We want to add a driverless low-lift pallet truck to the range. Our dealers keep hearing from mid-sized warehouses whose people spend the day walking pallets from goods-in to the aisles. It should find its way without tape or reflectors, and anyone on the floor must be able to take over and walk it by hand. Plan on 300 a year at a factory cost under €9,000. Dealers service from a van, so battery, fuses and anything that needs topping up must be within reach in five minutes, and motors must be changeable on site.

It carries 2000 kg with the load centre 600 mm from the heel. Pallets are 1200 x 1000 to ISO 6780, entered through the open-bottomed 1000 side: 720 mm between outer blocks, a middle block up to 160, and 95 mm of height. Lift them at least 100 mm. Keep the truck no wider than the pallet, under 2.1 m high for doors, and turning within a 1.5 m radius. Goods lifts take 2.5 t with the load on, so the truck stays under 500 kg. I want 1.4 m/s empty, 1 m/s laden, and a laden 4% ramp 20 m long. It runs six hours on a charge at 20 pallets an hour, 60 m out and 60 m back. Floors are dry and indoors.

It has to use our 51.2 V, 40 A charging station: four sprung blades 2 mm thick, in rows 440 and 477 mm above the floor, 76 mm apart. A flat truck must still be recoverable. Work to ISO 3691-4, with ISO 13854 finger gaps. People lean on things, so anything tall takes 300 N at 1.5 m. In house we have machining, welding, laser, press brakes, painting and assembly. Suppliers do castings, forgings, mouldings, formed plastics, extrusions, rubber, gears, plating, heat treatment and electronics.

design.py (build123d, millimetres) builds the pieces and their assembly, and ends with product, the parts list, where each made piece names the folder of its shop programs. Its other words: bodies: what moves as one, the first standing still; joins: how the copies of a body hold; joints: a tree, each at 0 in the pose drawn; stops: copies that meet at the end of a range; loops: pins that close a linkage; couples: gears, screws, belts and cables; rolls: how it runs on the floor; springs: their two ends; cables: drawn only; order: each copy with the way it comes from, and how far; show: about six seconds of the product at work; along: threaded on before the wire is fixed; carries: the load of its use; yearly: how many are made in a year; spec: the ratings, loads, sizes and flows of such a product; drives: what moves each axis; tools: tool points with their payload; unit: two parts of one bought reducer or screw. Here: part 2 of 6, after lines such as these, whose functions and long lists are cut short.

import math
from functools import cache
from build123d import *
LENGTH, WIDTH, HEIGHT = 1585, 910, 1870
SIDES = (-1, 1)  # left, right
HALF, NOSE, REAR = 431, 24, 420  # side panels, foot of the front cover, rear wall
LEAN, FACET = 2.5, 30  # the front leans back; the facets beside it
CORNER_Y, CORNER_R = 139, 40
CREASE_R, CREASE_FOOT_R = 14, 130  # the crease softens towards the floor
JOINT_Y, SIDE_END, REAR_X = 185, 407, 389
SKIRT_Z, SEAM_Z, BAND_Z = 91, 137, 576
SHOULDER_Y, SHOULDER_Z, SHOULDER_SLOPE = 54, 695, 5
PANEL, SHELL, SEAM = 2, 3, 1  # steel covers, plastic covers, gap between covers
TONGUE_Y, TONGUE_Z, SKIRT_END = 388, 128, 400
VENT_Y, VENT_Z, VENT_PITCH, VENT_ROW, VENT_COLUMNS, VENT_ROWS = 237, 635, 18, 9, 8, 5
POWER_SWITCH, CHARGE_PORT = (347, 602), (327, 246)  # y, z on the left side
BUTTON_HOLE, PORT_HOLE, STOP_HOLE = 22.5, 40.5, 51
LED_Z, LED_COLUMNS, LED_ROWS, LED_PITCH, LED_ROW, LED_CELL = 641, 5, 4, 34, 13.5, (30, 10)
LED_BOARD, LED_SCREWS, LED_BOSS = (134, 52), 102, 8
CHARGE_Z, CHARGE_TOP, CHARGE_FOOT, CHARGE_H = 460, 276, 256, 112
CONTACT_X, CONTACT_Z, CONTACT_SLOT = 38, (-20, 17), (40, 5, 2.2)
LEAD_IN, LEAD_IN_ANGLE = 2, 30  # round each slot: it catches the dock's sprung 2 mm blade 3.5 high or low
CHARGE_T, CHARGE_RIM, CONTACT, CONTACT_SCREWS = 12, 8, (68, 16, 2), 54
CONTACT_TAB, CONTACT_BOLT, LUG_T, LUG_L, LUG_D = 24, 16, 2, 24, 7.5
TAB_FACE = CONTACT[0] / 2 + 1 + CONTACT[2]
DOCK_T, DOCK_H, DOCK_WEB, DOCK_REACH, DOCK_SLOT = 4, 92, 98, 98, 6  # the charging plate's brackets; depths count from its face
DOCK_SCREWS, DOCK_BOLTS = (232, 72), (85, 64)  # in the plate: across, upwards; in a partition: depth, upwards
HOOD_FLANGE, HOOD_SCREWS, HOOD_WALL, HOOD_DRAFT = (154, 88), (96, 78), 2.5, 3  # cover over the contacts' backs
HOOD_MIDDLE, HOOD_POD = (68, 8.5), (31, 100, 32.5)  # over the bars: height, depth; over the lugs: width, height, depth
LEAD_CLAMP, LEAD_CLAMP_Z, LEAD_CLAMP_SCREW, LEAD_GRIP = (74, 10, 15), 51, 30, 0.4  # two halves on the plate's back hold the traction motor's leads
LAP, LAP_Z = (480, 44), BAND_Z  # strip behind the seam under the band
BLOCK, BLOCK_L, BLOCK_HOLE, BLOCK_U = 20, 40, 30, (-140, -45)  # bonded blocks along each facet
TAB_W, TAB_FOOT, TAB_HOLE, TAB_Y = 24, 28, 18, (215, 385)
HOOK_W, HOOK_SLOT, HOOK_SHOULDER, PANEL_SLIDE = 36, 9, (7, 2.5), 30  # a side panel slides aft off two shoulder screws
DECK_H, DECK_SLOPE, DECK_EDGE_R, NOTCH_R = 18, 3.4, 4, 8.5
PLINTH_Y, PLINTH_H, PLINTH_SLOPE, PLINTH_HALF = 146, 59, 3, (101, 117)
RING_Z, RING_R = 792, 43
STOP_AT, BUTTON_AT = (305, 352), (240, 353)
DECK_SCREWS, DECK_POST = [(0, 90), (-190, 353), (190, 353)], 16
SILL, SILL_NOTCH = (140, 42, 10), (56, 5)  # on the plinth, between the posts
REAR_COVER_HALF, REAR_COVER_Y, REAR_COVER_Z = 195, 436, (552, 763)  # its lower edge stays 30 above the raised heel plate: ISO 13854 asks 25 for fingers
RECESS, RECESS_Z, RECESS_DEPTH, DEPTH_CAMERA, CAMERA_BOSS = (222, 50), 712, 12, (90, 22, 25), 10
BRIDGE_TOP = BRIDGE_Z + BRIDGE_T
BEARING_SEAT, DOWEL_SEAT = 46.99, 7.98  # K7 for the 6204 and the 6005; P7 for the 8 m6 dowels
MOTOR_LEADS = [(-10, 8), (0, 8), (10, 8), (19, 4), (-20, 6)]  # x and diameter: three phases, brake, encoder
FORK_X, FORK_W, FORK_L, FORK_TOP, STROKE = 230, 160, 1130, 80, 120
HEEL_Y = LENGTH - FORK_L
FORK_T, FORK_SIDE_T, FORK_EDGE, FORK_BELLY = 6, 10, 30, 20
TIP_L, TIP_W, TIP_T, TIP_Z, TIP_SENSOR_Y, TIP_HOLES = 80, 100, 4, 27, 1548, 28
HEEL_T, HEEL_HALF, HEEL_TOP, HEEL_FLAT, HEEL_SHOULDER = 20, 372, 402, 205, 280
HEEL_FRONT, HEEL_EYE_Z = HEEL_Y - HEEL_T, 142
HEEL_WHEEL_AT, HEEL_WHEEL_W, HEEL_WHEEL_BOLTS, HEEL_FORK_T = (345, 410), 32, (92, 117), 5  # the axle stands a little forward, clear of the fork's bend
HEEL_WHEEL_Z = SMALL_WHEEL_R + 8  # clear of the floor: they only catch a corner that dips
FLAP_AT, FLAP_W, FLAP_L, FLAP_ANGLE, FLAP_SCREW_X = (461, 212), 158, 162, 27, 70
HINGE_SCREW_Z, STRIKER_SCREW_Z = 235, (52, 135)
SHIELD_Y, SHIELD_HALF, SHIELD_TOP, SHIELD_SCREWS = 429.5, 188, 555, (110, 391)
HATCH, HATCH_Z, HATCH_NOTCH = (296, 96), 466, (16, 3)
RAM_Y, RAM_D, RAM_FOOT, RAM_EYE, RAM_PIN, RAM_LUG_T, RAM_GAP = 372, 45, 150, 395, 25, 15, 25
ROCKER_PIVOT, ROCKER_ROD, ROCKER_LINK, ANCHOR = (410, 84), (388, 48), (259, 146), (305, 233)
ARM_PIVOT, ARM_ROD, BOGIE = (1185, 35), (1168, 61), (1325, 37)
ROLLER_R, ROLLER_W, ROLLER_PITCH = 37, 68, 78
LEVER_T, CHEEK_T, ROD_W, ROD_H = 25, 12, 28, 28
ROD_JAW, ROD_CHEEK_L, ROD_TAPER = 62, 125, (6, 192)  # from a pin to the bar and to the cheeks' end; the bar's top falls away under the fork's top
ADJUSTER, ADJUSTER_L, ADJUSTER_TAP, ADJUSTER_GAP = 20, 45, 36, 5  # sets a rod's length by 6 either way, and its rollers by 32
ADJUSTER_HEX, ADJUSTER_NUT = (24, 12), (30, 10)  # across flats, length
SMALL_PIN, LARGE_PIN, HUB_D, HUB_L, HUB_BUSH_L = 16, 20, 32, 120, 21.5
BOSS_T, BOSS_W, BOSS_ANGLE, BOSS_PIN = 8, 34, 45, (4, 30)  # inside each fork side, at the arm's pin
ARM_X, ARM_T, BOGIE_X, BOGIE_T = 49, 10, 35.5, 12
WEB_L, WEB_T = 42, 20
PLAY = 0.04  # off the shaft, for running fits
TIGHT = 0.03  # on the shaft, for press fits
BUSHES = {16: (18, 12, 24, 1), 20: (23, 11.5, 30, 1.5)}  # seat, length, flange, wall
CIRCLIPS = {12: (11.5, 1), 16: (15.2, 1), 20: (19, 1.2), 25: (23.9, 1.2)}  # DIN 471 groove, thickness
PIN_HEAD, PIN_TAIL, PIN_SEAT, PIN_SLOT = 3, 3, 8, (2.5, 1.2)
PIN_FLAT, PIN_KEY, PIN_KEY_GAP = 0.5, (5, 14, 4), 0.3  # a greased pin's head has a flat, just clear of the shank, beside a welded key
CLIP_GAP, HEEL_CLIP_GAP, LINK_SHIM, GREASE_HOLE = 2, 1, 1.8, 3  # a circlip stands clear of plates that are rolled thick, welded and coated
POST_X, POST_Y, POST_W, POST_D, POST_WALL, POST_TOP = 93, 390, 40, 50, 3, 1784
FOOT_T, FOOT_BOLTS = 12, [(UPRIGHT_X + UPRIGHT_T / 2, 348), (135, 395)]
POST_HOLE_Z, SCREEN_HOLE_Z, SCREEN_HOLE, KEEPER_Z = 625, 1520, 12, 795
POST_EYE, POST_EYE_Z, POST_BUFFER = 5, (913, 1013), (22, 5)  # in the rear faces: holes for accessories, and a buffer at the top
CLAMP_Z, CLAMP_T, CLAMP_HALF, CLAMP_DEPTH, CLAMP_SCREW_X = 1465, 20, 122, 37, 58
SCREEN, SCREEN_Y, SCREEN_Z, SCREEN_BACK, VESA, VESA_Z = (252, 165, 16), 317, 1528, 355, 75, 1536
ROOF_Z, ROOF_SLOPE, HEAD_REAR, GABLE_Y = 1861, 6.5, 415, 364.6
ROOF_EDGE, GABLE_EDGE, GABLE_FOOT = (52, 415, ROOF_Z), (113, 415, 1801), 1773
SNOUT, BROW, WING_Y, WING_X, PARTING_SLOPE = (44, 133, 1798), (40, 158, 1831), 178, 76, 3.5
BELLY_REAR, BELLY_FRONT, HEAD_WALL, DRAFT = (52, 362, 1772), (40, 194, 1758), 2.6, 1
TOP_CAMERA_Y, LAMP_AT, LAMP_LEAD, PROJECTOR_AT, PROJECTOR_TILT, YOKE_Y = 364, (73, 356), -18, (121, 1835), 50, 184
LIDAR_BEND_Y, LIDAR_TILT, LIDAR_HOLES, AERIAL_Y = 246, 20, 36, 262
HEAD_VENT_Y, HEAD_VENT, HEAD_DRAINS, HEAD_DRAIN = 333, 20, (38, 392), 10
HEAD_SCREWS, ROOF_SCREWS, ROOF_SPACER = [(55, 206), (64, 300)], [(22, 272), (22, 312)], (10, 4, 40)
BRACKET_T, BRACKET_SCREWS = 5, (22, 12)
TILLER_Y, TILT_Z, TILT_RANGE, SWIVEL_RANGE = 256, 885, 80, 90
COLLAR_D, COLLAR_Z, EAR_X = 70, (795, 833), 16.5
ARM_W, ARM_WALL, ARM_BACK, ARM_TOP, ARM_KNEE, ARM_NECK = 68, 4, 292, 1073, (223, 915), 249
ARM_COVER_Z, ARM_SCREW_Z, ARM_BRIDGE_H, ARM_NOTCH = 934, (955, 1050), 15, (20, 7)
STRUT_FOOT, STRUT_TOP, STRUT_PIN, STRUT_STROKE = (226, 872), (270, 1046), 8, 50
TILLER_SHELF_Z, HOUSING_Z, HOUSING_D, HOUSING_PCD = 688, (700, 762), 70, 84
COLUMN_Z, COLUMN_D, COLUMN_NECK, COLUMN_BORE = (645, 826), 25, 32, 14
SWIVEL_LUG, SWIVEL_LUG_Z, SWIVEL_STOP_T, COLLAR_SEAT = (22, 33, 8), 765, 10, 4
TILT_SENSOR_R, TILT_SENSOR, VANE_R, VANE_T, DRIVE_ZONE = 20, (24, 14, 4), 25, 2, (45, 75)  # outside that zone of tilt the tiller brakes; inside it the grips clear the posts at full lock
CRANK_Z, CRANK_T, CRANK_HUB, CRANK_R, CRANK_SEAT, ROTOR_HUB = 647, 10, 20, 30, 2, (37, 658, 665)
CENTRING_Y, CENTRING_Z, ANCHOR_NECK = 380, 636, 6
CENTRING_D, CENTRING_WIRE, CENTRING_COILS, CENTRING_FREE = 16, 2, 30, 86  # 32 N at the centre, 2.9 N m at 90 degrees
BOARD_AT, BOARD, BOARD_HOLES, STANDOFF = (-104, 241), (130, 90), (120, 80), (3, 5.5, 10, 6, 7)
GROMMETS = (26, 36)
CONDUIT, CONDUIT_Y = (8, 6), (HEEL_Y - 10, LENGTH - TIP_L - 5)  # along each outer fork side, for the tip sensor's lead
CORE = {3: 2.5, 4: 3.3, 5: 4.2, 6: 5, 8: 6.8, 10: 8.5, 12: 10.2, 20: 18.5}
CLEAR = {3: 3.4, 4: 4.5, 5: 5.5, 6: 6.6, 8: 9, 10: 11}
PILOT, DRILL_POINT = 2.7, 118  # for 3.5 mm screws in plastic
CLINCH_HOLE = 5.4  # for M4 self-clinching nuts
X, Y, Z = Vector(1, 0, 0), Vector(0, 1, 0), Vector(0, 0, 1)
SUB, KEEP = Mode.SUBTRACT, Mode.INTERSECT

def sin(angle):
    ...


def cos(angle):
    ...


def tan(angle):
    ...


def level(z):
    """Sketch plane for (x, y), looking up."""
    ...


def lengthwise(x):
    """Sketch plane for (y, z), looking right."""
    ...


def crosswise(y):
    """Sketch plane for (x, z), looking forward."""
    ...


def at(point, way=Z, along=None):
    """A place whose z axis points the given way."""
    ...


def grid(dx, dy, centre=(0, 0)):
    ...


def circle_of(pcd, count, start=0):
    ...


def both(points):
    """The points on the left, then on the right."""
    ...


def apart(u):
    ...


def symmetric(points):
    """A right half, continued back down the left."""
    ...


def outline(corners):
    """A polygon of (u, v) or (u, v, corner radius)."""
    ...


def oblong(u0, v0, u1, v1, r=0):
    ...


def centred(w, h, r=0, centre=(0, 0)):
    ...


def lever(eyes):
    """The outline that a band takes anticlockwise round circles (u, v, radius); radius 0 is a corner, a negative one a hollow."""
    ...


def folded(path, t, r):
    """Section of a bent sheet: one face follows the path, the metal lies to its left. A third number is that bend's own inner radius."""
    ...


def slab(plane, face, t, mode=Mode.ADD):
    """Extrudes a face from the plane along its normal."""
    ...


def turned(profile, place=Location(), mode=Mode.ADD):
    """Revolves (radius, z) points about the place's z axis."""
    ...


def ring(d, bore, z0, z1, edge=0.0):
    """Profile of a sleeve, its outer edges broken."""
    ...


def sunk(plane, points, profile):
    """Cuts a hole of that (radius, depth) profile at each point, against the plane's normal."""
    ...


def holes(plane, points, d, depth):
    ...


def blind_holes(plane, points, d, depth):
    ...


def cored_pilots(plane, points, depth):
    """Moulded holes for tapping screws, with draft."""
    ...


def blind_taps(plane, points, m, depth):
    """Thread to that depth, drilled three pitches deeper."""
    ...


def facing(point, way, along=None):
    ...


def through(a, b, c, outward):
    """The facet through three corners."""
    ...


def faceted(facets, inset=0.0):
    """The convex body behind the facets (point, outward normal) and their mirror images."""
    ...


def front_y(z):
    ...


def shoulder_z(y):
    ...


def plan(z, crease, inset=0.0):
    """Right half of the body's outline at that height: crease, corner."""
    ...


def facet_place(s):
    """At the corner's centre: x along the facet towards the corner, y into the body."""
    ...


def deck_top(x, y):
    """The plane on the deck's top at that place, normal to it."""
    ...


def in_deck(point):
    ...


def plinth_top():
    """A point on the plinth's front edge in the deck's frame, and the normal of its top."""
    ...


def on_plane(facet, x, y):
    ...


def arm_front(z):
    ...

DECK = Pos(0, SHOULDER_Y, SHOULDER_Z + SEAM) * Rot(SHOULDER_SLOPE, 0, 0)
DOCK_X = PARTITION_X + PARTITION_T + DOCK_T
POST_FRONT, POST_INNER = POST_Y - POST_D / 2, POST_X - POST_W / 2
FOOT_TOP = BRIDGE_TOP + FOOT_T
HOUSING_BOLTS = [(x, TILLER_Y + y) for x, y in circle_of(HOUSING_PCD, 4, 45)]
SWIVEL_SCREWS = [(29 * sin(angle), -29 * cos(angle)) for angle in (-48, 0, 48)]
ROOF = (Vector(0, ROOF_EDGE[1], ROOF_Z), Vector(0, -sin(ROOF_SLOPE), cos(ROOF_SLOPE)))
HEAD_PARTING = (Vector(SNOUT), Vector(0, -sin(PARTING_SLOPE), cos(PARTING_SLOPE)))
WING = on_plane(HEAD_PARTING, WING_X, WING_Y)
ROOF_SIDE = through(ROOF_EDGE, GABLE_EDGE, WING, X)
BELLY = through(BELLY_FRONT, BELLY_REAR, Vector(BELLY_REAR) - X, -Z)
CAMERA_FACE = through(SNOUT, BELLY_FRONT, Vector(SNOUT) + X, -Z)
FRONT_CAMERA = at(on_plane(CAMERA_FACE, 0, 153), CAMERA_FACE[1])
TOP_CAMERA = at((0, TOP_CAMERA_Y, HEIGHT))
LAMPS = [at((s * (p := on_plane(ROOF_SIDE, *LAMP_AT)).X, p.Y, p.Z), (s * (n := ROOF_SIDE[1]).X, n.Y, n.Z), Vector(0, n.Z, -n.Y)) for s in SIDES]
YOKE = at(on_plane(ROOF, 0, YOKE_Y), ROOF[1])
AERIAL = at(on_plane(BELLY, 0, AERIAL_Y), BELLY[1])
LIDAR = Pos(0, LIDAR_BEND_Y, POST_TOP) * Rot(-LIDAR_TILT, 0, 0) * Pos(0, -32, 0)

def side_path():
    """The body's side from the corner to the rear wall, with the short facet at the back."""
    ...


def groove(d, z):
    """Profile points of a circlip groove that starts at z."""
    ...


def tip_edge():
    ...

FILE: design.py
def make_conduit():  # tacked along the fork's side; its end lies in the heel plate
    with BuildPart() as p:
        turned(ring(*CONDUIT, 0, CONDUIT_Y[1] - CONDUIT_Y[0]))
    return p.part


def make_tip_wall():
    shoulder, nose = tip_edge()
    start = Vector(*shoulder) + (Vector(*nose) - Vector(*shoulder)).normalized() * 1.5
    with BuildPart() as p:
        slab(level(TIP_Z + TIP_T), folded(symmetric([(start.X, start.Y), nose]), TIP_T, TIP_T), FORK_TOP - FORK_T - TIP_Z - TIP_T)
        for s in SIDES:  # the sensor looks out under the wall's nose
            flank = facing((s * nose[0], nose[1], 0), (s * TIP_L, (FORK_W - TIP_W) / 2, 0), Vector(s * (FORK_W - TIP_W) / 2, -TIP_L, 0))
            slab(flank.offset(1), outline([(-20, -s * 20), (58, -s * 20), (58, -s * 54, 14), (-20, -s * 54)]), -TIP_W / 2, SUB)
        slab(level(TIP_Z), centred(TIP_W, 20, 0, (0, LENGTH)), 54 - TIP_Z, SUB)
    return p.part


def make_tip_sole():
    shoulder, nose = tip_edge()
    with BuildPart() as p:
        slab(level(TIP_Z), outline(symmetric([shoulder, (*nose, 2 * TIP_T)])), TIP_T)
    return p.part


def make_heel_wheel_fork():
    half, y, low = HEEL_WHEEL_W / 2 + 1 + HEEL_FORK_T, HEEL_WHEEL_AT[1], HEEL_WHEEL_Z - 14
    with BuildPart() as p:
        slab(level(low), folded([(half, y - 16), (half, HEEL_FRONT), (-half, HEEL_FRONT), (-half, y - 16)], HEEL_FORK_T, HEEL_FORK_T), 130 - low)
        slab(lengthwise(-half), outline([(y - 16, low, 12), (y + 14, low, 12), (y + 14, 78), (HEEL_FRONT, 78), (HEEL_FRONT, 130), (y - 16, 130, 12)]), 2 * half, KEEP)
        holes(lengthwise(half), [(y, HEEL_WHEEL_Z)], 12, 2 * half)
        holes(facing((0, HEEL_FRONT, 0), Y, -X), [(0, z) for z in HEEL_WHEEL_BOLTS], CLEAR[8], HEEL_FORK_T)
    return p.part


def hatch_screws():
    return grid(HATCH[0] - 12, HATCH[1] - 12, (0, HATCH_Z))


def make_shield():  # rises with the heel plate and slides behind the camera cover
    foot = SHIELD_SCREWS[1] - 7
    with BuildPart() as p:
        slab(lengthwise(-SHIELD_HALF), folded([(HEEL_FRONT, foot), (HEEL_FRONT, HEEL_TOP), (SHIELD_Y, HEEL_TOP + 13), (SHIELD_Y, SHIELD_TOP)], PANEL, PANEL), 2 * SHIELD_HALF)
        slab(crosswise(SHIELD_Y), centred(HATCH[0] - 30, HATCH[1] - 36, 6, (0, HATCH_Z)), PANEL, SUB)
        holes(crosswise(HEEL_FRONT - PANEL), both([SHIELD_SCREWS]), CLEAR[5], PANEL)
        holes(crosswise(SHIELD_Y - PANEL), hatch_screws(), CLINCH_HOLE, PANEL)
    return p.part


def make_hatch():
    with BuildPart() as p:
        slab(crosswise(SHIELD_Y), centred(*HATCH, 4, (0, HATCH_Z)), -1)
        holes(crosswise(SHIELD_Y), hatch_screws(), CLEAR[4], 1)
        slab(crosswise(SHIELD_Y), centred(HATCH_NOTCH[0], 2 * HATCH_NOTCH[1], 1, (0, HATCH_Z + HATCH[1] / 2)), -1, SUB)  # to prise it off
    return p.part


def make_pallet_flap():  # hangs from its hinge along -y
    half = FLAP_W / 2
    with BuildPart() as p:
        slab(level(0), outline(symmetric([(half, -6), (half, -FLAP_L, 3), (36, -FLAP_L, 3), (36, 48 - FLAP_L, 5)])), PANEL)
    return p.part


def make_striker_plate():
    z0, z1 = STRIKER_SCREW_Z
    with BuildPart() as p:
        slab(crosswise(HEEL_Y), oblong(-FLAP_W / 2, z0 - 9, FLAP_W / 2, z1 + 9, 4), -PANEL)
        holes(crosswise(HEEL_Y), both([(FLAP_SCREW_X, z) for z in STRIKER_SCREW_Z]), CLEAR[5], PANEL)
    return p.part


# ---------------------------------------------------------------- lift linkage

def make_rocker():
    with BuildPart() as p:
        face = lengthwise(LEVER_T / 2)
        slab(face, lever([(*ROCKER_LINK, 17), (*ROCKER_ROD, 16), (*ROCKER_PIVOT, 22)]), -LEVER_T)
        holes(face, [ROCKER_LINK, ROCKER_ROD], BUSHES[SMALL_PIN][0], LEVER_T)
        holes(face, [ROCKER_PIVOT], BUSHES[LARGE_PIN][0], LEVER_T)
    return p.part


def make_link_plate():
    with BuildPart() as p:
        face = lengthwise(CHEEK_T / 2)
        slab(face, lever([(*ROCKER_LINK, 15), (*ANCHOR, 15)]), -CHEEK_T)
        holes(face, [ROCKER_LINK, ANCHOR], SMALL_PIN, CHEEK_T)
    return p.part


def rod_place():
    """On the rocker's pin, y towards the arm's pin; and the distance between them."""
    run, rise = ARM_ROD[0] - ROCKER_ROD[0], ARM_ROD[1] - ROCKER_ROD[1]
    return Pos(0, *ROCKER_ROD) * Rot(math.degrees(math.atan2(rise, run)), 0, 0), math.hypot(run, rise)


ADJUSTER_Y = ROD_CHEEK_L + ADJUSTER_NUT[1] + ADJUSTER_GAP + ADJUSTER_HEX[1] / 2
ROD_START, ROD_END = 2 * ADJUSTER_Y - ROD_CHEEK_L, round(rod_place()[1]) - ROD_JAW


def make_push_rod():  # on the line of thrust; with its adjuster it buckles at 147 kN, and carries 42
    half, (fall, run) = ROD_H / 2, ROD_TAPER
    with BuildPart() as p:
        slab(lengthwise(-ROD_W / 2), outline([(ROD_START, -half), (ROD_END, -half), (ROD_END, half - fall), (ROD_END - run, half), (ROD_START, half)]), ROD_W)
        blind_taps(crosswise(ROD_START), [(0, 0)], ADJUSTER, ADJUSTER_TAP)
    return p.part


def make_rod_block():  # with two cheeks, the rod's jaw at the rocker; its thread is left-handed
    with BuildPart() as p:
        rear = facing((0, ROD_CHEEK_L, 0), Y)
        slab(rear, centred(ROD_W, ROD_H), ROD_JAW - ROD_CHEEK_L)
        blind_taps(rear, [(0, 0)], ADJUSTER, ADJUSTER_TAP)
    return p.part


def make_rod_cheek():  # two at each end of the push rod; relieved to pass over the arm's hub
    with BuildPart() as p:
        face = lengthwise(CHEEK_T / 2)
        slab(face, lever([(0, 0, 13), (16, -10.5, 0), (ROD_CHEEK_L, -9, 0), (ROD_CHEEK_L, 5, 0), (70, 7.5, 0), (40, 7.5, 0)]), -CHEEK_T)
        holes(face, [(0, 0)], SMALL_PIN, CHEEK_T)
    return p.part


def make_arm_hub():
    bore, end = BUSHES[LARGE_PIN][0] / 2, HUB_L / 2
    with BuildPart() as p:
        turned([(bore + 0.5, -end), *ring(HUB_D, 0, -end, end, 0.5)[1:-1], (bore + 0.5, end), (bore, end - 0.5), (bore, 0.5 - end)])
    return p.part


def make_arm_cheek():
    with BuildPart() as p:
        face = lengthwise(ARM_T / 2)
        slab(face, lever([(*ARM_PIVOT, 20.5), (*BOGIE, 17), (ARM_PIVOT[0] + 35, ARM_PIVOT[1] + 6, 24)]), -ARM_T)
        holes(face, [ARM_PIVOT], HUB_D + 0.3, ARM_T)
        holes(face, [BOGIE], BUSHES[SMALL_PIN][0], ARM_T)
    return p.part


def make_arm_web():  # ties hub, lug and cheeks into one
    y, z = ARM_PIVOT
    with BuildPart() as p:
        slab(level(z - WEB_T / 2), oblong(-ARM_X, y + HUB_D / 2, ARM_X, y + HUB_D / 2 + WEB_L), WEB_T)
    return p.part


def make_arm_lug():  # sits as a saddle on the hub, its tail on the web
    y, z = ARM_PIVOT
    seat, tail = z + WEB_T / 2, y + HUB_D / 2 + WEB_L - 2
    with BuildPart() as p:
        face = lengthwise(LEVER_T / 2)
        slab(face, lever([(*ARM_ROD, 13.5), (y - 24, z - 4, 0), (y - 20, z - 8, 0), (y + 10, seat, 0), (tail, seat, 0), (tail, seat + 6, 0)]), -LEVER_T)
        holes(face, [ARM_PIVOT], HUB_D + 0.1, LEVER_T)
        holes(face, [ARM_ROD], BUSHES[SMALL_PIN][0], LEVER_T)
    return p.part


def make_bogie_plate():
    reach = ROLLER_PITCH / 2 + 20
    with BuildPart() as p:
        face = lengthwise(BOGIE_T / 2)
        slab(face, centred(2 * reach, 34, 12), -BOGIE_T)
        holes(face, [(s * ROLLER_PITCH / 2, 0) for s in SIDES], LARGE_PIN, BOGIE_T)
        holes(face, [(0, 0)], 12, BOGIE_T)
        for s in SIDES:  # set screws
            holes(facing((0, s * reach, 0), Y * s), [(0, 0)], 6, 12)
    return p.part


def make_roller_axle():
    end, seat, r = BOGIE_X + BOGIE_T, ROLLER_W / 2 - 14, (LARGE_PIN - 0.01) / 2
    half = [(13, seat), (r, seat), (r, end - 1), (r - 1, end), (0, end)]
    with BuildPart() as p:
        turned([(x, -z) for x, z in half[::-1]] + half)
    return p.part


def pin_profile(d, grip, seat=PIN_SEAT, gap=CLIP_GAP):
    """A headed pin with a circlip groove, and a press seat of that length under the head, which bears at z = 0."""
    r, tight, end = (d - PLAY) / 2, (d + TIGHT) / 2, grip + gap + CIRCLIPS[d][1] + PIN_TAIL
    neck = [(tight, 0), (tight, seat - 0.5), (r, seat)] if seat else [(r, 0)]
    return [(0, -PIN_HEAD), (d / 2 + 1.5, -PIN_HEAD), (d / 2 + 2, 0.5 - PIN_HEAD), (d / 2 + 2, 0), *neck, *groove(d, grip + gap), (r, end - 1), (r - 1, end), (0, end)]


def greased_pin(d, grip):
    """A way leads from a nipple in the head to the gap between the two bushes. The head's flat keeps the cross hole square to the load, where bending leaves no stress."""
    core, floor = CORE[6] / 2, PIN_HEAD + grip / 2 + 3
    with BuildPart() as p:
        turned(pin_profile(d, grip))
        slab(level(0), oblong(d / 2 + PIN_FLAT, -d, d, d), -PIN_HEAD, SUB)
        sunk(facing((0, 0, -PIN_HEAD), -Z), [(0, 0)], [(0, 0), (3, 0), (3, 7), (core, 7), (core, floor), (0, floor + core / tan(DRILL_POINT / 2))])
        holes(facing((0, d / 2, grip / 2), Y), [(0, 0)], GREASE_HOLE, d)
    return p.part


LINK_GRIP, ROCKER_GRIP, RAM_GRIP, HEEL_GRIP = ROD_W + 2 * CHEEK_T, ROD_W + 1 + 2 * CHEEK_T, RAM_GAP + 2 * RAM_LUG_T, HEEL_WHEEL_W + 2 + 2 * HEEL_FORK_T


def make_link_pin():
    with BuildPart() as p:
        turned(pin_profile(SMALL_PIN, LINK_GRIP))
    return p.part


def make_rod_pin():
    return greased_pin(SMALL_PIN, LINK_GRIP)


def make_rocker_pin():
    return greased_pin(LARGE_PIN, ROCKER_GRIP)


def make_pin_key():  # welded beside a greased pin's flat, so that the pin goes in one way only and can't turn
    width, length, t = PIN_KEY
    with BuildPart() as p:
        slab(level(0), oblong(0, -length / 2, width, length / 2), t)
    return p.part


def make_cylinder_pin():  # it only retains the cylinder, and slips in by hand
    with BuildPart() as p:
        turned(pin_profile(RAM_PIN, RAM_GRIP, 0))
    return p.part


def make_heel_axle():
    with BuildPart() as p:
        turned(pin_profile(12, HEEL_GRIP, HEEL_FORK_T, HEEL_CLIP_GAP))
    return p.part


def make_arm_pin():  # flush with the fork; the slots turn its cross holes into line
    end = FORK_W / 2
    with BuildPart() as p:
        turned(ring(LARGE_PIN - PLAY, 0, -end, end, 1))
        way = Vector(sin(BOSS_ANGLE), cos(BOSS_ANGLE), 0)
        for s in SIDES:
            holes(facing(way * LARGE_PIN / 2 + Z * s * (end - FORK_SIDE_T - BOSS_T / 2), way), [(0, 0)], BOSS_PIN[0], LARGE_PIN)
            slab(level(s * end), centred(LARGE_PIN + 2, PIN_SLOT[0]), -s * PIN_SLOT[1], SUB)
    return p.part


# ---------------------------------------------------------------- covers

def cover_body(z0, z1, inset, rear):
    """The body's front between two heights, solid, back to y = rear."""
    crease = lambda z: CREASE_FOOT_R + (CREASE_R - CREASE_FOOT_R) * (z - SEAM_Z) / (BAND_Z - SEAM_Z)
    side = lambda y: HALF - inset + (y - JOINT_Y) * tan(1.3 * DRAFT)

    def section(z):
        front, (x, y, r) = plan(z, crease(z), inset)
        return level(z) * outline(symmetric([front, (side(y), y + (side(y) - x) * tan(FACET), r), (side(rear), rear)]))

    return Solid.make_loft([section(z).outer_wire() for z in (z0, z1)], ruled=True)


def charge_outline(grow=0.0):
    return outline(symmetric([(CHARGE_FOOT / 2 + grow, -CHARGE_H / 2 - grow, 16 + grow), (CHARGE_TOP / 2 + grow, CHARGE_H / 2 + grow, 16 + grow)]))


def make_front_cover():
    with BuildPart() as p:
        add(cover_body(SEAM_Z + SEAM, BAND_Z, 0, JOINT_Y))
        add(cover_body(SEAM_Z - 5, BAND_Z + 5, SHELL, JOINT_Y + 5), mode=SUB)
        slab(facing((0, NOSE, CHARGE_Z), -Y), charge_outline(0.8), -40, SUB)
    return p.part

def band_body(inset, rear):
    facets = [((0, NOSE, SEAM_Z), (0, -cos(LEAN), sin(LEAN))), ((HALF, CORNER_Y, 0), (sin(FACET), -cos(FACET), 0)), ((HALF, 0, 0), X),
              ((0, rear + inset, 0), Y), ((0, 0, BAND_Z - 20 - 2 * inset), -Z), ((0, 0, SHOULDER_Z + 40 + 2 * inset), Z)]
    body = faceted(facets, inset)
    upright = lambda y0, y1: [e for e in body.edges() if e.bounding_box().size.Z > 100 and y0 < e.center().Y < y1]
    body = body.fillet(CREASE_R - inset, upright(0, 100))
    return body.fillet(CORNER_R - inset, upright(100, JOINT_Y - 10))


def led_cells(shrink, r0, r1, square_end=False):
    """The lit cells between two distances from the corner's centre, in the facet's frame; the last column runs round the corner."""
    width, height, cells = LED_CELL[0] - 2 * shrink, LED_CELL[1] - 2 * shrink, []
    first, last = (math.degrees(u / CORNER_R) for u in (2 + shrink, 2 + shrink + width))
    spot = lambda r, angle: Vector(r * sin(angle), -r * cos(angle))
    arc = lambda r, a, b: Edge.make_three_point_arc(spot(r, a), spot(r, (a + b) / 2), spot(r, b))
    outer_last = math.degrees(math.asin(r0 * sin(last) / r1)) if square_end else last
    bent = Face(Wire([arc(r0, first, last), Edge.make_line(spot(r0, last), spot(r1, outer_last)), arc(r1, outer_last, first), Edge.make_line(spot(r1, first), spot(r0, first))]))
    faces = [centred(width, r1 - r0, 0, (-LED_PITCH * (k + 0.5), -(r0 + r1) / 2)) for k in range(LED_COLUMNS - 1)] + [bent]
    for row in range(LED_ROWS):
        cells += [Solid.extrude(level(LED_ROW * (row - (LED_ROWS - 1) / 2) - height / 2) * face, Z * height) for face in faces]
    return cells


def make_band():
    low = BAND_Z + SEAM
    with BuildPart() as p:
        add(band_body(0, JOINT_Y))
        add(band_body(SHELL, JOINT_Y + 5), mode=SUB)
        slab(lengthwise(-WIDTH / 2), outline([(0, low), (JOINT_Y + 1, low), (JOINT_Y + 1, shoulder_z(JOINT_Y + 1)), (SHOULDER_Y, SHOULDER_Z), (0, SHOULDER_Z)]), WIDTH, KEEP)
        add([cell.moved(facet_place(s)) for s in SIDES for cell in led_cells(0, CORNER_R - SHELL - 1, CORNER_R + 1)], mode=SUB)
    return p.part


def make_lap_strip():  # bonded behind front cover and band; a push on either goes into the edges of bridge plate and tray
    with BuildPart() as p:
        slab(level(0), centred(*LAP, 4), -SHELL)
    return p.part


def led_screws():
    return [(-2 * LED_PITCH + s * LED_SCREWS / 2 + s * 8, 0) for s in SIDES]


def lens_path():
    back = CORNER_R - SHELL - 0.1
    reach = back * tan((90 - FACET) / 2)
    return [(-4 * LED_PITCH - 4, -back), (reach, -back), (reach + (reach + 1) * cos(90 - FACET), (reach + 1) * sin(90 - FACET) - back)]


def make_led_lens():  # bonded behind the band; its cells fill the windows
    back, height = -lens_path()[0][1], LED_ROW * LED_ROWS + 8
    with BuildPart() as p:
        slab(level(-height / 2), folded(lens_path(), 2, back - 2), height)
        for cell in led_cells(0.5, back - 0.5, CORNER_R - 0.1, True):
            low, high, taper = cell.bounding_box().min.Z, cell.bounding_box().max.Z, 22 * tan(DRAFT)
            add(cell & Solid.extrude(lengthwise(-200) * outline([(-19, low + 0.01), (-19, high - 0.01), (-41, high - taper), (-41, low + taper)]), X * 300))
        for u, _ in led_screws():  # for the board
            turned([(0, 0), (3.7, 0), (3.5, LED_BOSS + 1), (0, LED_BOSS + 1)], at((u, 1 - back, 0), Y))
        cored_pilots(facing((0, 2 + LED_BOSS - back, 0), Y), led_screws(), LED_BOSS + 1)
    return p.part


def make_led_board():
    with BuildPart() as p:
        slab(level(0), centred(*LED_BOARD), 1.6)
        holes(level(1.6), [(u + 2 * LED_PITCH, 0) for u, _ in led_screws()], 3.7, 1.6)
    return p.part


def make_control_board():
    with BuildPart() as p:
        slab(level(0), centred(*BOARD), 1.6)
        holes(level(1.6), grid(*BOARD_HOLES), 3.2, 1.6)
    return p.part


def make_cover_block():
    with BuildPart() as p:
        slab(level(0), oblong(-BLOCK / 2, 0, BLOCK / 2, BLOCK_L), BLOCK)
        holes(level(BLOCK), [(0, BLOCK_HOLE)], CLEAR[5], BLOCK)
    return p.part


def contact_centres():
    return both([(CONTACT_X, z) for z in CONTACT_Z])


def contact_screws():
    return [(x + s * CONTACT_SCREWS / 2, z) for x, z in contact_centres() for s in SIDES]


def make_charging_plate():  # stands on the chassis, free in the front cover's window
    with BuildPart() as p:
        slab(level(0), charge_outline(), -CHARGE_T)
        slab(level(-SHELL), charge_outline(CHARGE_RIM), SHELL - CHARGE_T)  # flange behind the cover
        for centre in contact_centres():
            slab(level(0), centred(*CONTACT_SLOT, centre), -CHARGE_T, SUB)
            extrude(level(-LEAD_IN / tan(LEAD_IN_ANGLE)) * centred(*CONTACT_SLOT, centre), amount=LEAD_IN / tan(LEAD_IN_ANGLE), dir=Z, taper=-LEAD_IN_ANGLE, mode=SUB)
        back = facing((0, 0, -CHARGE_T), -Z, -X)
        blind_holes(back, contact_screws() + grid(*HOOD_SCREWS) + both([(LEAD_CLAMP_SCREW, LEAD_CLAMP_Z)]), PILOT, 9)
        blind_holes(back, grid(*DOCK_SCREWS), PILOT, 9.6)
    return p.part


def make_dock_bracket():  # from the charging plate's back to a partition; its slots take up the chassis' errors
    with BuildPart() as p:
        slab(crosswise(DOCK_H / 2), folded([(DOCK_X, -DOCK_REACH), (DOCK_X, -CHARGE_T), (DOCK_WEB, -CHARGE_T)], DOCK_T, DOCK_T), DOCK_H)
        for s in SIDES:
            slab(level(-CHARGE_T), centred(4 + DOCK_SLOT, 4, 1.9, (DOCK_SCREWS[0] / 2, s * DOCK_SCREWS[1] / 2)), -DOCK_T, SUB)
            slab(lengthwise(DOCK_X), centred(CLEAR[6] + DOCK_SLOT, CLEAR[6], 3.2, (s * DOCK_BOLTS[1] / 2, -DOCK_BOLTS[0])), -DOCK_T, SUB)
    return p.part


def hood(inset):
    """The contact cover's bulge: shallow over the bars, deep over the lugs."""
    (pod_w, pod_h, pod_depth), (height, depth), back = HOOD_POD, HOOD_MIDDLE, facing((0, 0, -CHARGE_T), -Z, -X)
    with BuildPart() as p:
        for centre in apart(HOOD_FLANGE[0] / 2):
            extrude(back * centred(pod_w - 2 * inset, pod_h - 2 * inset, 6 - inset, centre), amount=pod_depth - inset, taper=HOOD_DRAFT)
        fillet(p.faces().group_by(Axis.Z)[0].edges(), 3.5 - inset)
        extrude(back * centred(HOOD_FLANGE[0], height - 2 * inset), amount=depth - inset, taper=HOOD_DRAFT)
    return p.part


def make_contact_cover():  # shuts in the contacts' backs
    half, floor = LUG_D / 2 + 0.5, -CHARGE_T - CONTACT[2] - CONTACT_BOLT - LUG_D / 2 - 1
    mouth = half - (floor + CHARGE_T) * tan(HOOD_DRAFT)
    with BuildPart() as p:
        add(hood(0))
        slab(level(-CHARGE_T), centred(*HOOD_FLANGE), -HOOD_WALL)
        add(hood(HOOD_WALL), mode=SUB)
        for x in (s * (CONTACT_X + TAB_FACE + LUG_D / 2) for s in SIDES):  # notches for the lugs' leads
            slab(crosswise(HOOD_POD[1]), outline([(x - mouth, -CHARGE_T), (x - half, floor, 2), (x + half, floor, 2), (x + mouth, -CHARGE_T)]), 2 * HOOD_POD[1], SUB)
        holes(level(-CHARGE_T), grid(*HOOD_SCREWS), 4, HOOD_WALL)
    return p.part


def make_lead_clamp():  # one half; two squeeze the leads' sheaths at z = 0
    width, t, height = LEAD_CLAMP
    with BuildPart() as p:
        slab(crosswise(t / 2), oblong(-width / 2, 0, width / 2, height), t)
        for x, d in MOTOR_LEADS:
            holes(crosswise(-t / 2), [(x, 0)], d - LEAD_GRIP, t)
        holes(level(height), apart(LEAD_CLAMP_SCREW), 4, height)
    return p.part


def make_charging_contact():  # the cable's lug is bolted to its tab, with no plastic in between
    length, width, t = CONTACT
    with BuildPart() as p:
        slab(crosswise(width / 2), folded([(2 - length / 2, 0), (length / 2 + 1, 0), (length / 2 + 1, -CONTACT_TAB)], t, t), width)
        holes(level(t), [(s * CONTACT_SCREWS / 2, 0) for s in SIDES], 4, t)
        holes(lengthwise(TAB_FACE), [(0, -CONTACT_BOLT)], CLEAR[5], t)
    return p.part


def vents():
    """Centre and length of each vent; they shorten towards the forks."""
    spots = [(VENT_Y + VENT_PITCH * (k + row % 2 / 2), row, k) for row in range(VENT_ROWS) for k in range(VENT_COLUMNS - row % 2)]
    return [((y, VENT_Z + VENT_ROW * row + (y - VENT_Y) * tan(SHOULDER_SLOPE)), 11 if k < 5 else 7) for y, row, k in spots]


def side_panel(s):
    with BuildPart() as p:
        slab(level(SKIRT_Z), folded([(HALF, JOINT_Y + SEAM), *side_path()], PANEL, PANEL), 650)
        slab(lengthwise(HALF), oblong(JOINT_Y, SKIRT_Z, SKIRT_END + SEAM, SEAM_Z + SEAM), -PANEL, SUB)
        split(bisect_by=facing((0, SHOULDER_Y, SHOULDER_Z), (0, -sin(SHOULDER_SLOPE), cos(SHOULDER_SLOPE))), keep=Keep.BOTTOM)
        with BuildSketch(lengthwise(HALF)):
            for centre, length in vents():
                with Locations(centre):
                    SlotOverall(length, 4.5, rotation=SHOULDER_SLOPE)
        extrude(amount=-PANEL, mode=SUB)
        if s < 0:
            holes(lengthwise(HALF), [POWER_SWITCH], BUTTON_HOLE, PANEL)
            holes(lengthwise(HALF), [CHARGE_PORT], PORT_HOLE, PANEL)
            mirror(about=Plane.YZ, mode=Mode.REPLACE)
    return p.part


def make_left_panel():
    return side_panel(-1)


def make_right_panel():
    return side_panel(1)


def make_cover_tab():  # spot welded inside a steel cover, its foot along -x
    with BuildPart() as p:
        slab(crosswise(TAB_W / 2), folded([(-TAB_FOOT, 0), (0, 0), (0, 24)], PANEL, PANEL), TAB_W)
        holes(level(PANEL), [(-TAB_HOLE, 0)], CLEAR[5], PANEL)
    return p.part


def make_panel_tab():  # spot welded inside a side panel; its forward slot slides under a shoulder screw
    slot = HOOK_SHOULDER[0] + 0.3
    with BuildPart() as p:
        slab(crosswise(HOOK_W / 2), folded([(-TAB_FOOT - 2, 0), (0, 0), (0, 20)], PANEL, PANEL), HOOK_W)
        for s in SIDES:
            slab(level(0), centred(slot, 20 + slot, 3.5, (-TAB_HOLE, s * (HOOK_SLOT + 10))), PANEL, SUB)
    return p.part


def make_panel_tongue():  # reaches down behind the skirt
    with BuildPart() as p:
        slab(lengthwise(PANEL / 2), oblong(-12, -7, 12, 34, 3), -PANEL)
        holes(lengthwise(PANEL / 2), [(0, 0)], CLINCH_HOLE, PANEL)
    return p.part


def make_camera_cover():
    half, (z0, z1), edge = REAR_COVER_HALF, REAR_COVER_Z, REAR + 2
    with BuildPart() as p:
        slab(level(z0), folded(symmetric([(half, 380), (half, REAR_COVER_Y)]), PANEL, PANEL), z1 - z0)
        slab(lengthwise(-half), outline([(edge, z0), (REAR_COVER_Y, z0), (REAR_COVER_Y, z1), (edge, z1), (edge, BRIDGE_TOP + 45, 3), (380, BRIDGE_TOP + 45, 3),
                                         (380, BRIDGE_TOP + 1, 3), (edge, BRIDGE_TOP + 1, 3)]), 2 * half, KEEP)
        slab(crosswise(REAR_COVER_Y), centred(*RECESS, 4, (0, RECESS_Z)), PANEL, SUB)
    return p.part


def make_cover_cap():  # closes the camera cover's top
    with BuildPart() as p:
        slab(level(REAR_COVER_Z[1]), outline(symmetric([(REAR_COVER_HALF - PANEL, REAR + 2), (REAR_COVER_HALF - PANEL, REAR_COVER_Y - PANEL, PANEL)])), -PANEL)
    return p.part


def depth_camera_screws():
    return [(s * (DEPTH_CAMERA[0] / 2 + 6), 0) for s in SIDES]


def bezel_recess():
    w, h = RECESS
    return Solid.make_loft([(level(0) * centred(w, h, 4)).outer_wire(), (level(2 - RECESS_DEPTH) * centred(w - 80, h - 20, 4)).outer_wire()], ruled=True)


def make_camera_bezel():  # bonded inside the camera cover; z points aft
    floor, (w, h) = 2 - RECESS_DEPTH, RECESS
    with BuildPart() as p:
        slab(level(0), centred(w + 16, h + 16, 6), -2)
        add(Solid.make_loft([(level(-2) * centred(w + 10, h + 5, 6)).outer_wire(), (level(floor - 2) * centred(w - 76, h - 16, 6)).outer_wire()], ruled=True))
        for u, v in depth_camera_screws():
            pillar((u, v, floor - CAMERA_BOSS), 7, CAMERA_BOSS - 1)
        add(bezel_recess(), mode=SUB)
        slab(level(floor), centred(DEPTH_CAMERA[0] + 0.6, DEPTH_CAMERA[1] + 0.6, 10), -3, SUB)
        cored_pilots(facing((0, 0, floor - CAMERA_BOSS), -Z), depth_camera_screws(), CAMERA_BOSS - 1.5)
    return p.part


def deck_body(wall, foot):
    """Deck, plinth and ring as one solid down to z = foot: the forming tool's shape, grown by wall."""
    grow = DECK_EDGE_R + wall
    flat = lambda x, y: Vector(x, (y - SHOULDER_Y) / cos(SHOULDER_SLOPE), 0)
    leaning = lambda heading, lean: Vector(sin(heading) * cos(lean), -cos(heading) * cos(lean), sin(lean))
    sloping = lambda angle: Vector(0, -sin(angle), cos(angle))
    floor, rear = ((0, 0, foot - 20), -Z), (flat(0, REAR), leaning(180, 3))
    chamfer_heading = 180 - math.degrees(math.atan2(REAR - SIDE_END, HALF - REAR_X))
    tray = [(flat(0, front_y(SHOULDER_Z)), leaning(0, 30)), (flat(HALF, CORNER_Y), leaning(FACET, 35)), (flat(HALF, 0), leaning(90, 45)),
            (flat(HALF, SIDE_END), leaning(chamfer_heading, 3)), rear, ((0, 0, DECK_H), sloping(DECK_SLOPE)), floor]
    brow = plinth_top()[0]
    spread = math.degrees(math.atan2(PLINTH_HALF[1] - PLINTH_HALF[0], REAR - PLINTH_Y))
    plinth = [(brow, leaning(0, 24)), (brow, leaning(90 - spread, 14)), rear, plinth_top(), ((0, 0, 0), -Z)]
    with BuildPart() as p:
        for facets, rounds in ((tray, ((-60, 30, 14), (30, 130, 28))), (plinth, ((0, 150, 8),))):
            core = faceted(facets, DECK_EDGE_R + SHELL)
            for y0, y1, r in rounds:
                core = core.fillet(r, [e for e in core.edges() if e.bounding_box().size.Z > 20 and e.length < 120 and y0 < e.center().Y < y1])
            add(core.offset_3d(None, grow, kind=Kind.ARC))
        top, rim = RING_Z - SHELL + wall, RING_R - (SHELL - wall) * tan(27)
        turned([(0, top - 32), (rim + 32 * tan(36), top - 32), (rim, top, grow), (0, top)], DECK.inverse() * Pos(0, TILLER_Y, 0))
        split(bisect_by=level(foot), keep=Keep.TOP)
    return p.part


def deck_holes():
    """x, y and diameter of each round hole, in the deck's frame."""
    spots = [(deck_top(*q), STOP_HOLE) for q in both([STOP_AT])] + [(deck_top(*q), BUTTON_HOLE + 0.5) for q in both([BUTTON_AT])] + [(deck_top(*q), 6.5) for q in DECK_SCREWS]
    spots.append((Pos(0, TILLER_Y, RING_Z), COLUMN_NECK + 4))
    return [(round((q := in_deck((place * Pos(0, 0, -SHELL / 2)).position)).X, 1), round(q.Y, 1), d) for place, d in spots]


def deck_notches():
    """Round the mast's posts, open to the rear."""
    return [centred(POST_W + 3, 120, NOTCH_R, (s * POST_X, round(in_deck((0, POST_FRONT - 2, KEEPER_Z - 4)).Y) + 60)) for s in SIDES]


def make_deck():
    with BuildPart() as p:
        add(deck_body(SHELL, 0))
        add(deck_body(0, -2), mode=SUB)
        for x, y, d in deck_holes():
            holes(level(100), [(x, y)], d, 95)
        for notch in deck_notches():
            slab(level(-1), notch, 100, SUB)
    return p.part


def make_deck_sill():  # bonded on the plinth; its front edge lies on y = 0
    (width, depth, t), (notch, notch_depth) = SILL, SILL_NOTCH
    with BuildPart() as p:
        slab(level(0), outline(symmetric([(notch / 2, notch_depth, 4), (notch / 2 + notch_depth, 0, 4), (width / 2, 0, 2), (width / 2, depth, 2)])), t)
    return p.part


# ---------------------------------------------------------------- mast and head

def mast_post(s):
    with BuildPart() as p:
        slab(level(FOOT_TOP), centred(POST_W, POST_D, 1.5 * POST_WALL), POST_TOP - FOOT_TOP)
        slab(level(FOOT_TOP), centred(POST_W - 2 * POST_WALL, POST_D - 2 * POST_WALL, POST_WALL / 2), POST_TOP - FOOT_TOP, SUB)
        inner = facing((-s * POST_W / 2, 0, 0), -X * s, -Y * s)
        holes(inner, [(0, POST_HOLE_Z)], GROMMETS[0], POST_WALL)  # cables
        holes(inner, [(0, SCREEN_HOLE_Z)], SCREEN_HOLE, POST_WALL)
        holes(crosswise(-POST_D / 2), both([(10, KEEPER_Z + 12)]), 3, POST_WALL)
        holes(facing((0, POST_D / 2, 0), Y, -X), [(0, z) for z in POST_EYE_Z], POST_EYE, POST_WALL)
    return p.part


def make_left_post():
    return mast_post(-1)


def make_right_post():
    return mast_post(1)


def make_mast_foot():
    with BuildPart() as p:
        slab(level(FOOT_TOP), oblong(-150, 330, 150, REAR + 2, 8), -FOOT_T)
        holes(level(FOOT_TOP), both(FOOT_BOLTS), CLEAR[8], FOOT_T)
    return p.part


def encoder_screws():
    return [(s * 36, TILLER_Y) for s in SIDES]


def make_tiller_shelf():
    with BuildPart() as p:
        top = level(HOUSING_Z[0])
        slab(top, outline(symmetric([(50, TILLER_Y - 48, 20), (POST_X + 8, POST_FRONT), (POST_INNER, POST_FRONT), (POST_INNER, POST_Y)])), TILLER_SHELF_Z - HOUSING_Z[0])
        holes(top, [(0, TILLER_Y)], 41, 12)
        holes(top, HOUSING_BOLTS, 6, 12)
        holes(top, encoder_screws(), 4, 12)
        holes(top, [(0, CENTRING_Y)], 6, 12)
    return p.part


def bracket_screws():
    return grid(2 * BRACKET_SCREWS[0], 2 * BRACKET_SCREWS[1], (0, POST_Y))


def make_mast_crown():
    with BuildPart() as p:
        slab(level(POST_TOP), centred(2 * POST_INNER, POST_D - 10, 0, (0, POST_Y)), -8)
        holes(level(POST_TOP), bracket_screws(), 5, 8)
    return p.part


def make_mast_clamp():  # one half of the crossbar; two screws draw the halves onto the posts
    face, seat = 1, POST_D / 2
    with BuildPart() as p:
        slab(level(0), oblong(-CLAMP_HALF, face, CLAMP_HALF, face + CLAMP_DEPTH, 3), CLAMP_T)
        for s in SIDES:
            slab(level(0), centred(POST_W + 0.4, 2 * seat, 0, (s * POST_X, 0)), CLAMP_T, SUB)
        back = facing((0, face + CLAMP_DEPTH, CLAMP_T / 2), Y, -X)
        holes(back, [(CLAMP_SCREW_X, 0)], CLEAR[6], CLAMP_DEPTH)
        blind_taps(facing((0, face, CLAMP_T / 2), -Y), [(CLAMP_SCREW_X, 0)], 6, 14)
        holes(level(CLAMP_T), both([(16, 16)]), 5, CLAMP_T)
        holes(back, [(0, 0)], 6, CLAMP_DEPTH)  # lead of the rear light
    return p.part


def make_screen_bracket():
    foot = CLAMP_Z + CLAMP_T
    with BuildPart() as p:
        slab(lengthwise(-POST_INNER + 3), folded([(SCREEN_BACK, VESA_Z + 46), (SCREEN_BACK, foot), (POST_Y - 5, foot)], 2.5, 2.5), 2 * POST_INNER - 6)
        holes(crosswise(SCREEN_BACK), grid(VESA, VESA, (0, VESA_Z)), CLEAR[4], 2.5)  # VESA 75
        holes(crosswise(SCREEN_BACK), [(-54, SCREEN_HOLE_Z + 12)], 16, 2.5)
        holes(level(foot + 2.5), both([(16, POST_Y - 16)]), CLEAR[5], 2.5)
    return p.part


def make_deck_keeper():  # on the post's foot, over the deck's notch
    with BuildPart() as p:
        slab(crosswise(0), oblong(-POST_W / 2, 0, POST_W / 2, 24, 3), 8)
        holes(crosswise(-8), both([(10, 12)]), CLEAR[3], 8)
    return p.part


def make_sensor_bracket():
    nose, top = (LIDAR_BEND_Y - 60 * cos(LIDAR_TILT), POST_TOP + 60 * sin(LIDAR_TILT)), level(POST_TOP + BRACKET_T)
    with BuildPart() as p:
        slab(lengthwise(-32), folded([nose, (LIDAR_BEND_Y, POST_TOP), (POST_Y + 20, POST_TOP)], BRACKET_T, BRACKET_T), 64)
        holes(top, bracket_screws(), CLEAR[5], BRACKET_T)
        holes(top, both(ROOF_SCREWS), ROOF_SPACER[1], BRACKET_T)
        holes(top, [(0, 284)], 24, BRACKET_T)
        holes(Plane(LIDAR).offset(BRACKET_T), grid(LIDAR_HOLES, LIDAR_HOLES), CLEAR[3], BRACKET_T)
    return p.part


def make_roof_spacer():  # four stand welded on the bracket and carry the roof
    d, bore, length = ROOF_SPACER
    with BuildPart() as p:
        turned(ring(d, bore, 0, length))
    return p.part


def gable_front():
    """The facet at which the lower shell ends; all in front of it and under the parting is that shell's room."""
    return Vector(0, GABLE_Y, BELLY_REAR[2]), Vector(0, cos(DRAFT), sin(DRAFT))


@cache
def roof_body(inset):
    """Roof, gable and camera dome as one solid, inset for the room inside."""
    facets = [ROOF, ROOF_SIDE, through(SNOUT, BROW, WING, X), through(SNOUT, BROW, Vector(BROW) - X, Z), (GABLE_EDGE, (cos(DRAFT), 0, sin(DRAFT))),
              ((0, HEAD_REAR, GABLE_EDGE[2]), (0, cos(DRAFT), sin(DRAFT))), ((0, 0, GABLE_FOOT - 2 * inset), -Z)]
    with BuildPart() as p:
        add(faceted(facets, inset))
        turned([(0, -24), (43 - 1.2 * inset, -24), (26 - inset / 2, -inset), (0, -inset)], TOP_CAMERA)
    return p.part


@cache
def belly_body(inset):
    """The head's underside as one solid, inset for the room inside."""
    seam = ROOF_SIDE[1].cross(HEAD_PARTING[1])
    above, behind = (HEAD_PARTING[0] + Z * (3 * inset), HEAD_PARTING[1]), (gable_front()[0] + Y * (3 * inset), gable_front()[1])
    return faceted([through(WING, WING + seam, BELLY_REAR, X), through(SNOUT, WING, BELLY_FRONT, X), CAMERA_FACE, BELLY, above, behind], inset)


def pillar(foot, d, length, mode=Mode.ADD):
    """A boss with draft: d across at its free end, foot, and longer upwards or downwards."""
    turned([(0, 0), (d / 2, 0), (d / 2 + abs(length) * tan(0.7 * DRAFT), length), (0, length)], Pos(foot), mode)


def head_pillars():
    return [on_plane(HEAD_PARTING, *spot) for spot in both(HEAD_SCREWS)]


def under_roof():
    """The room that the lower shell and the posts take from the roof's body."""
    top = POST_TOP + SEAM
    notches = [outline([(s * (POST_INNER - 3), 1700), (s * 200, 1700), (s * 200, top), (s * (POST_INNER - SEAM), top)]) for s in SIDES]
    return faceted([HEAD_PARTING, gable_front()]) + [Solid.extrude(crosswise(GABLE_Y - 10) * notch, Y * 200) for notch in notches]


@cache
def head_top_moulding():
    spread = 60 * tan(0.7 * DRAFT)
    with BuildPart() as p:
        add(roof_body(0))
        add(roof_body(HEAD_WALL), mode=SUB)
        rib = outline([(GABLE_Y - 1, GABLE_FOOT), (GABLE_Y + 2, GABLE_FOOT), (GABLE_Y + 2 + spread, GABLE_FOOT + 100), (GABLE_Y - 2 - spread, GABLE_FOOT + 100)])
        for s in SIDES:  # the gable's front, beside the arm
            side = crosswise(GABLE_Y + 10) * outline([(s * 60, GABLE_FOOT), (s * 130, GABLE_FOOT), (s * 130, ROOF_Z), (s * 50, ROOF_Z)])
            add(Solid.extrude(lengthwise(-130) * rib, X * 260) & Solid.extrude(side, Y * -20) & roof_body(1))
        add(under_roof(), mode=SUB)
        for foot, roof in [(foot, ROOF_SIDE) for foot in head_pillars()] + [(Vector(*spot, POST_TOP + BRACKET_T + ROOF_SPACER[2]), ROOF) for spot in both(ROOF_SCREWS)]:
            height = on_plane(roof, abs(foot.X), foot.Y).Z - foot.Z
            with BuildPart(mode=Mode.PRIVATE) as boss:
                pillar(foot, 7, height + 5)
            add(boss.part & roof_body(1))
            cored_pilots(facing(foot, -Z), [(0, 0)], height - 1.6 * HEAD_WALL)
        holes(Plane(TOP_CAMERA), [(0, 0)], 14.6, HEAD_WALL)
    return p.part


def make_head_top():
    with BuildPart() as p:
        add(head_top_moulding())
        for place, reach, lead in [(lamp, 38, LAMP_LEAD) for lamp in LAMPS] + [(YOKE, 14, 0)]:
            holes(Plane(place), [(s * reach, 0) for s in SIDES], CLEAR[3], HEAD_WALL + 0.2)
            holes(Plane(place), [(lead, 0)], 8, HEAD_WALL + 0.2)
    return p.part


def belly_cuts():
    """The lidar's window and the wells of the screws."""
    with BuildPart() as p:
        add(Solid.make_loft([(level(z) * centred(w, w + 8, 7, (0, LIDAR_BEND_Y - 37))).outer_wire() for z, w in ((1750, 60), (1785, 58))], ruled=True))
        for foot in head_pillars():
            pillar(foot - Z * HEAD_WALL, 7.6, -60)
    return p.part


@cache
def head_bottom_moulding():
    z = BELLY_REAR[2]
    with BuildPart() as p:
        add(belly_body(0))
        add(belly_body(HEAD_WALL), mode=SUB)
        for foot in head_pillars():
            with BuildPart(mode=Mode.PRIVATE) as boss:
                pillar(foot, 11.6, -60)
            add(boss.part & belly_body(1) & belly_body(0))
        slab(level(z), outline(symmetric([(48, GABLE_Y - 3), (48, GABLE_Y + 2.5), (POST_INNER - 2, GABLE_Y + 2.5), (POST_INNER - 2, HEAD_REAR - HEAD_WALL)])), HEAD_WALL)  # closes the gable
        add(belly_cuts(), mode=SUB)
        for foot in head_pillars():
            holes(level(foot.Z + 1), [tuple(foot)], 4, 5)
    return p.part


def make_head_bottom():
    with BuildPart() as p:
        add(head_bottom_moulding())
        holes(Plane(FRONT_CAMERA), [(0, 0)], 14.5, HEAD_WALL + 0.2)
        holes(Plane(AERIAL), [(0, 0)], 6.5, HEAD_WALL + 0.2)
        holes(facing(on_plane(BELLY, 0, HEAD_VENT_Y), BELLY[1]), [(0, 0)], HEAD_VENT, HEAD_WALL + 0.2)
        holes(level(BELLY_REAR[2] + HEAD_WALL), both([HEAD_DRAINS]), HEAD_DRAIN, HEAD_WALL)
    return p.part


# ---------------------------------------------------------------- tiller

def make_tiller_housing():  # two 6005 bearings
    (z0, z1), seat = HOUSING_Z, BEARING_SEAT / 2
    with BuildPart() as p:
        turned([(24, z0), (49.5, z0), (50, z0 + 0.5), (50, z0 + 8), (HOUSING_D / 2, z0 + 8), (HOUSING_D / 2, z1 - 0.5), (HOUSING_D / 2 - 0.5, z1), (24, z1), (seat, z1 - 0.5),
                (seat, z1 - 12), (21, z1 - 12), (21, z0 + 12), (seat, z0 + 12), (seat, z0 + 0.5)])
        holes(level(z0 + 8), circle_of(HOUSING_PCD, 4, 45), CLEAR[6], 8)
        blind_taps(level(z1), SWIVEL_SCREWS, 5, 12)
    return p.part


def make_swivel_stop():  # its ends meet the column's lug at 90 degrees; it also keeps the upper bearing in
    with BuildPart() as p:
        turned(ring(HOUSING_D, BEARING_SEAT - 3, 0, SWIVEL_STOP_T))
        split(bisect_by=crosswise(-SWIVEL_LUG[0] / 2), keep=Keep.TOP)
        holes(level(SWIVEL_STOP_T), SWIVEL_SCREWS, CLEAR[5], SWIVEL_STOP_T)
    return p.part


def make_swivel_lug():  # sits as a saddle on the column
    width, reach, t = SWIVEL_LUG
    with BuildPart() as p:
        slab(level(0), oblong(-width / 2, 0, width / 2, reach), t)
        holes(level(t), [(0, 0)], COLUMN_NECK, t)
    return p.part


def make_tiller_column():  # hollow for the tiller's cable
    (z0, z1), r, neck, bore = COLUMN_Z, (COLUMN_D - PLAY) / 2, (COLUMN_NECK - PLAY) / 2, COLUMN_BORE / 2
    seat = COLUMN_D / 2 + 0.005  # k5
    with BuildPart() as p:
        turned([(bore, z0), (r - 1, z0), (r, z0 + 1), *groove(COLUMN_D, HOUSING_Z[0] - 1.3), (r, HOUSING_Z[1] - 13), (seat, HOUSING_Z[1] - 12), (seat, HOUSING_Z[1]),
                (neck, HOUSING_Z[1]), (neck, z1 - 1), (neck - 1, z1), (bore, z1)])
        for place in collar_screws():  # seats for the set screws, which bear in the drill's cone
            blind_holes(Plane(place).offset((COLUMN_NECK - COLLAR_D) / 2), [(0, 0)], 6.1, COLLAR_SEAT - 0.45 / tan(DRILL_POINT / 2))
        blind_holes(Plane(crank_screw(COLUMN_D / 2)), [(0, 0)], 5.1, CRANK_SEAT - 0.45 / tan(DRILL_POINT / 2))
    return p.part


def crank_screw(out):
    return at((0, -out, CRANK_Z + CRANK_T / 2), -Y)

def make_centring_crank():  # a spring pulls it aft, so the tiller comes back to the centre
    with BuildPart() as p:
        top = level(CRANK_Z + CRANK_T)
        slab(top, lever([(0, 0, CRANK_HUB), (0, CRANK_R, 9)]), -CRANK_T)
        holes(top, [(0, 0)], COLUMN_D, CRANK_T)
        holes(top, [(0, CRANK_R)], 6, CRANK_T)
        holes(Plane(crank_screw(CRANK_HUB)), [(0, 0)], 5, CRANK_HUB - COLUMN_D / 2 + 1)
    return p.part


CENTRING_ENDS = (TILLER_Y + CRANK_R - (ANCHOR_NECK + CENTRING_WIRE) / 2, CENTRING_Y + (ANCHOR_NECK + CENTRING_WIRE) / 2)


def make_centring_spring():  # its hooks lie round the necks of its two anchors
    length = CENTRING_ENDS[1] - CENTRING_ENDS[0]
    with BuildPart() as p:
        turned(ring(CENTRING_D, CENTRING_D - 2 * CENTRING_WIRE, 0, length))
        for end in (0, length):
            slab(crosswise(CENTRING_D), centred(11, 20, 0, (0, end)), 2 * CENTRING_D, SUB)
    return p.part


def collar_screws():
    return [at(way * COLLAR_D / 2 + Z * (COLLAR_Z[0] + 9), way) for way in (-X, -Y, X)]


def make_tiller_collar():
    (z0, z1), r, bore = COLLAR_Z, COLLAR_D / 2, COLUMN_NECK / 2
    with BuildPart() as p:
        turned([(bore + 1, z0), (r - 1, z0), (r, z0 + 1), (r, z1 - 0.5), (r - 0.5, z1), (COLUMN_BORE / 2, z1), (COLUMN_BORE / 2, COLUMN_Z[1]), (bore, COLUMN_Z[1]), (bore, z0 + 1)])
        for place in collar_screws():
            holes(Plane(place), [(0, 0)], 6, r - bore + 2)
    return p.part


def make_tiller_ear():  # its horn stops the arm when it is pulled right down
    y, z = TILLER_Y, TILT_Z
    reach = ARM_BACK - ARM_WALL - y
    horn = (y - 13, z + (reach - 3 + 13 * cos(TILT_RANGE)) / sin(TILT_RANGE), 3)
    with BuildPart() as p:
        face = lengthwise(CHEEK_T / 2)
        slab(face, lever([(y - 18, COLLAR_Z[1], 0), (y + 18, COLLAR_Z[1], 0), (y, z, 19), horn, (*STRUT_FOOT, 8)]), -CHEEK_T)
        holes(face, [(y, z)], BUSHES[SMALL_PIN][0], CHEEK_T)
        holes(face, [STRUT_FOOT], DOWEL_SEAT, CHEEK_T)
        holes(face, tilt_sensor_screws(), 3, CHEEK_T)
    return p.part


def tilt_sensor_screws():
    return [(TILLER_Y + s * 8, TILT_Z - TILT_SENSOR_R) for s in SIDES]


def make_tilt_vane():  # welded to the arm's back; its sector covers a tilt sensor only in the drive zone
    y, z, back = TILLER_Y, TILT_Z, ARM_BACK - ARM_WALL
    first, middle, last = (Vector(y - VANE_R * sin(tilt), z - VANE_R * cos(tilt)) for tilt in (DRIVE_ZONE[0], sum(DRIVE_ZONE) / 2, DRIVE_ZONE[1]))
    with BuildPart() as p:
        face = lengthwise(VANE_T / 2)
        slab(face, lever([(y, z, 12), (back, z - 4, 0), (back, z + 16, 0)]), -VANE_T)
        slab(face, Face(Wire([Edge.make_line((y, z), first), Edge.make_three_point_arc(first, middle, last), Edge.make_line(last, (y, z))])), -VANE_T)
        holes(face, [(y, z)], SMALL_PIN + 0.5, VANE_T)
    return p.part


def arm_screws():
    return [(arm_front(z) + 11, z) for z in ARM_SCREW_Z]
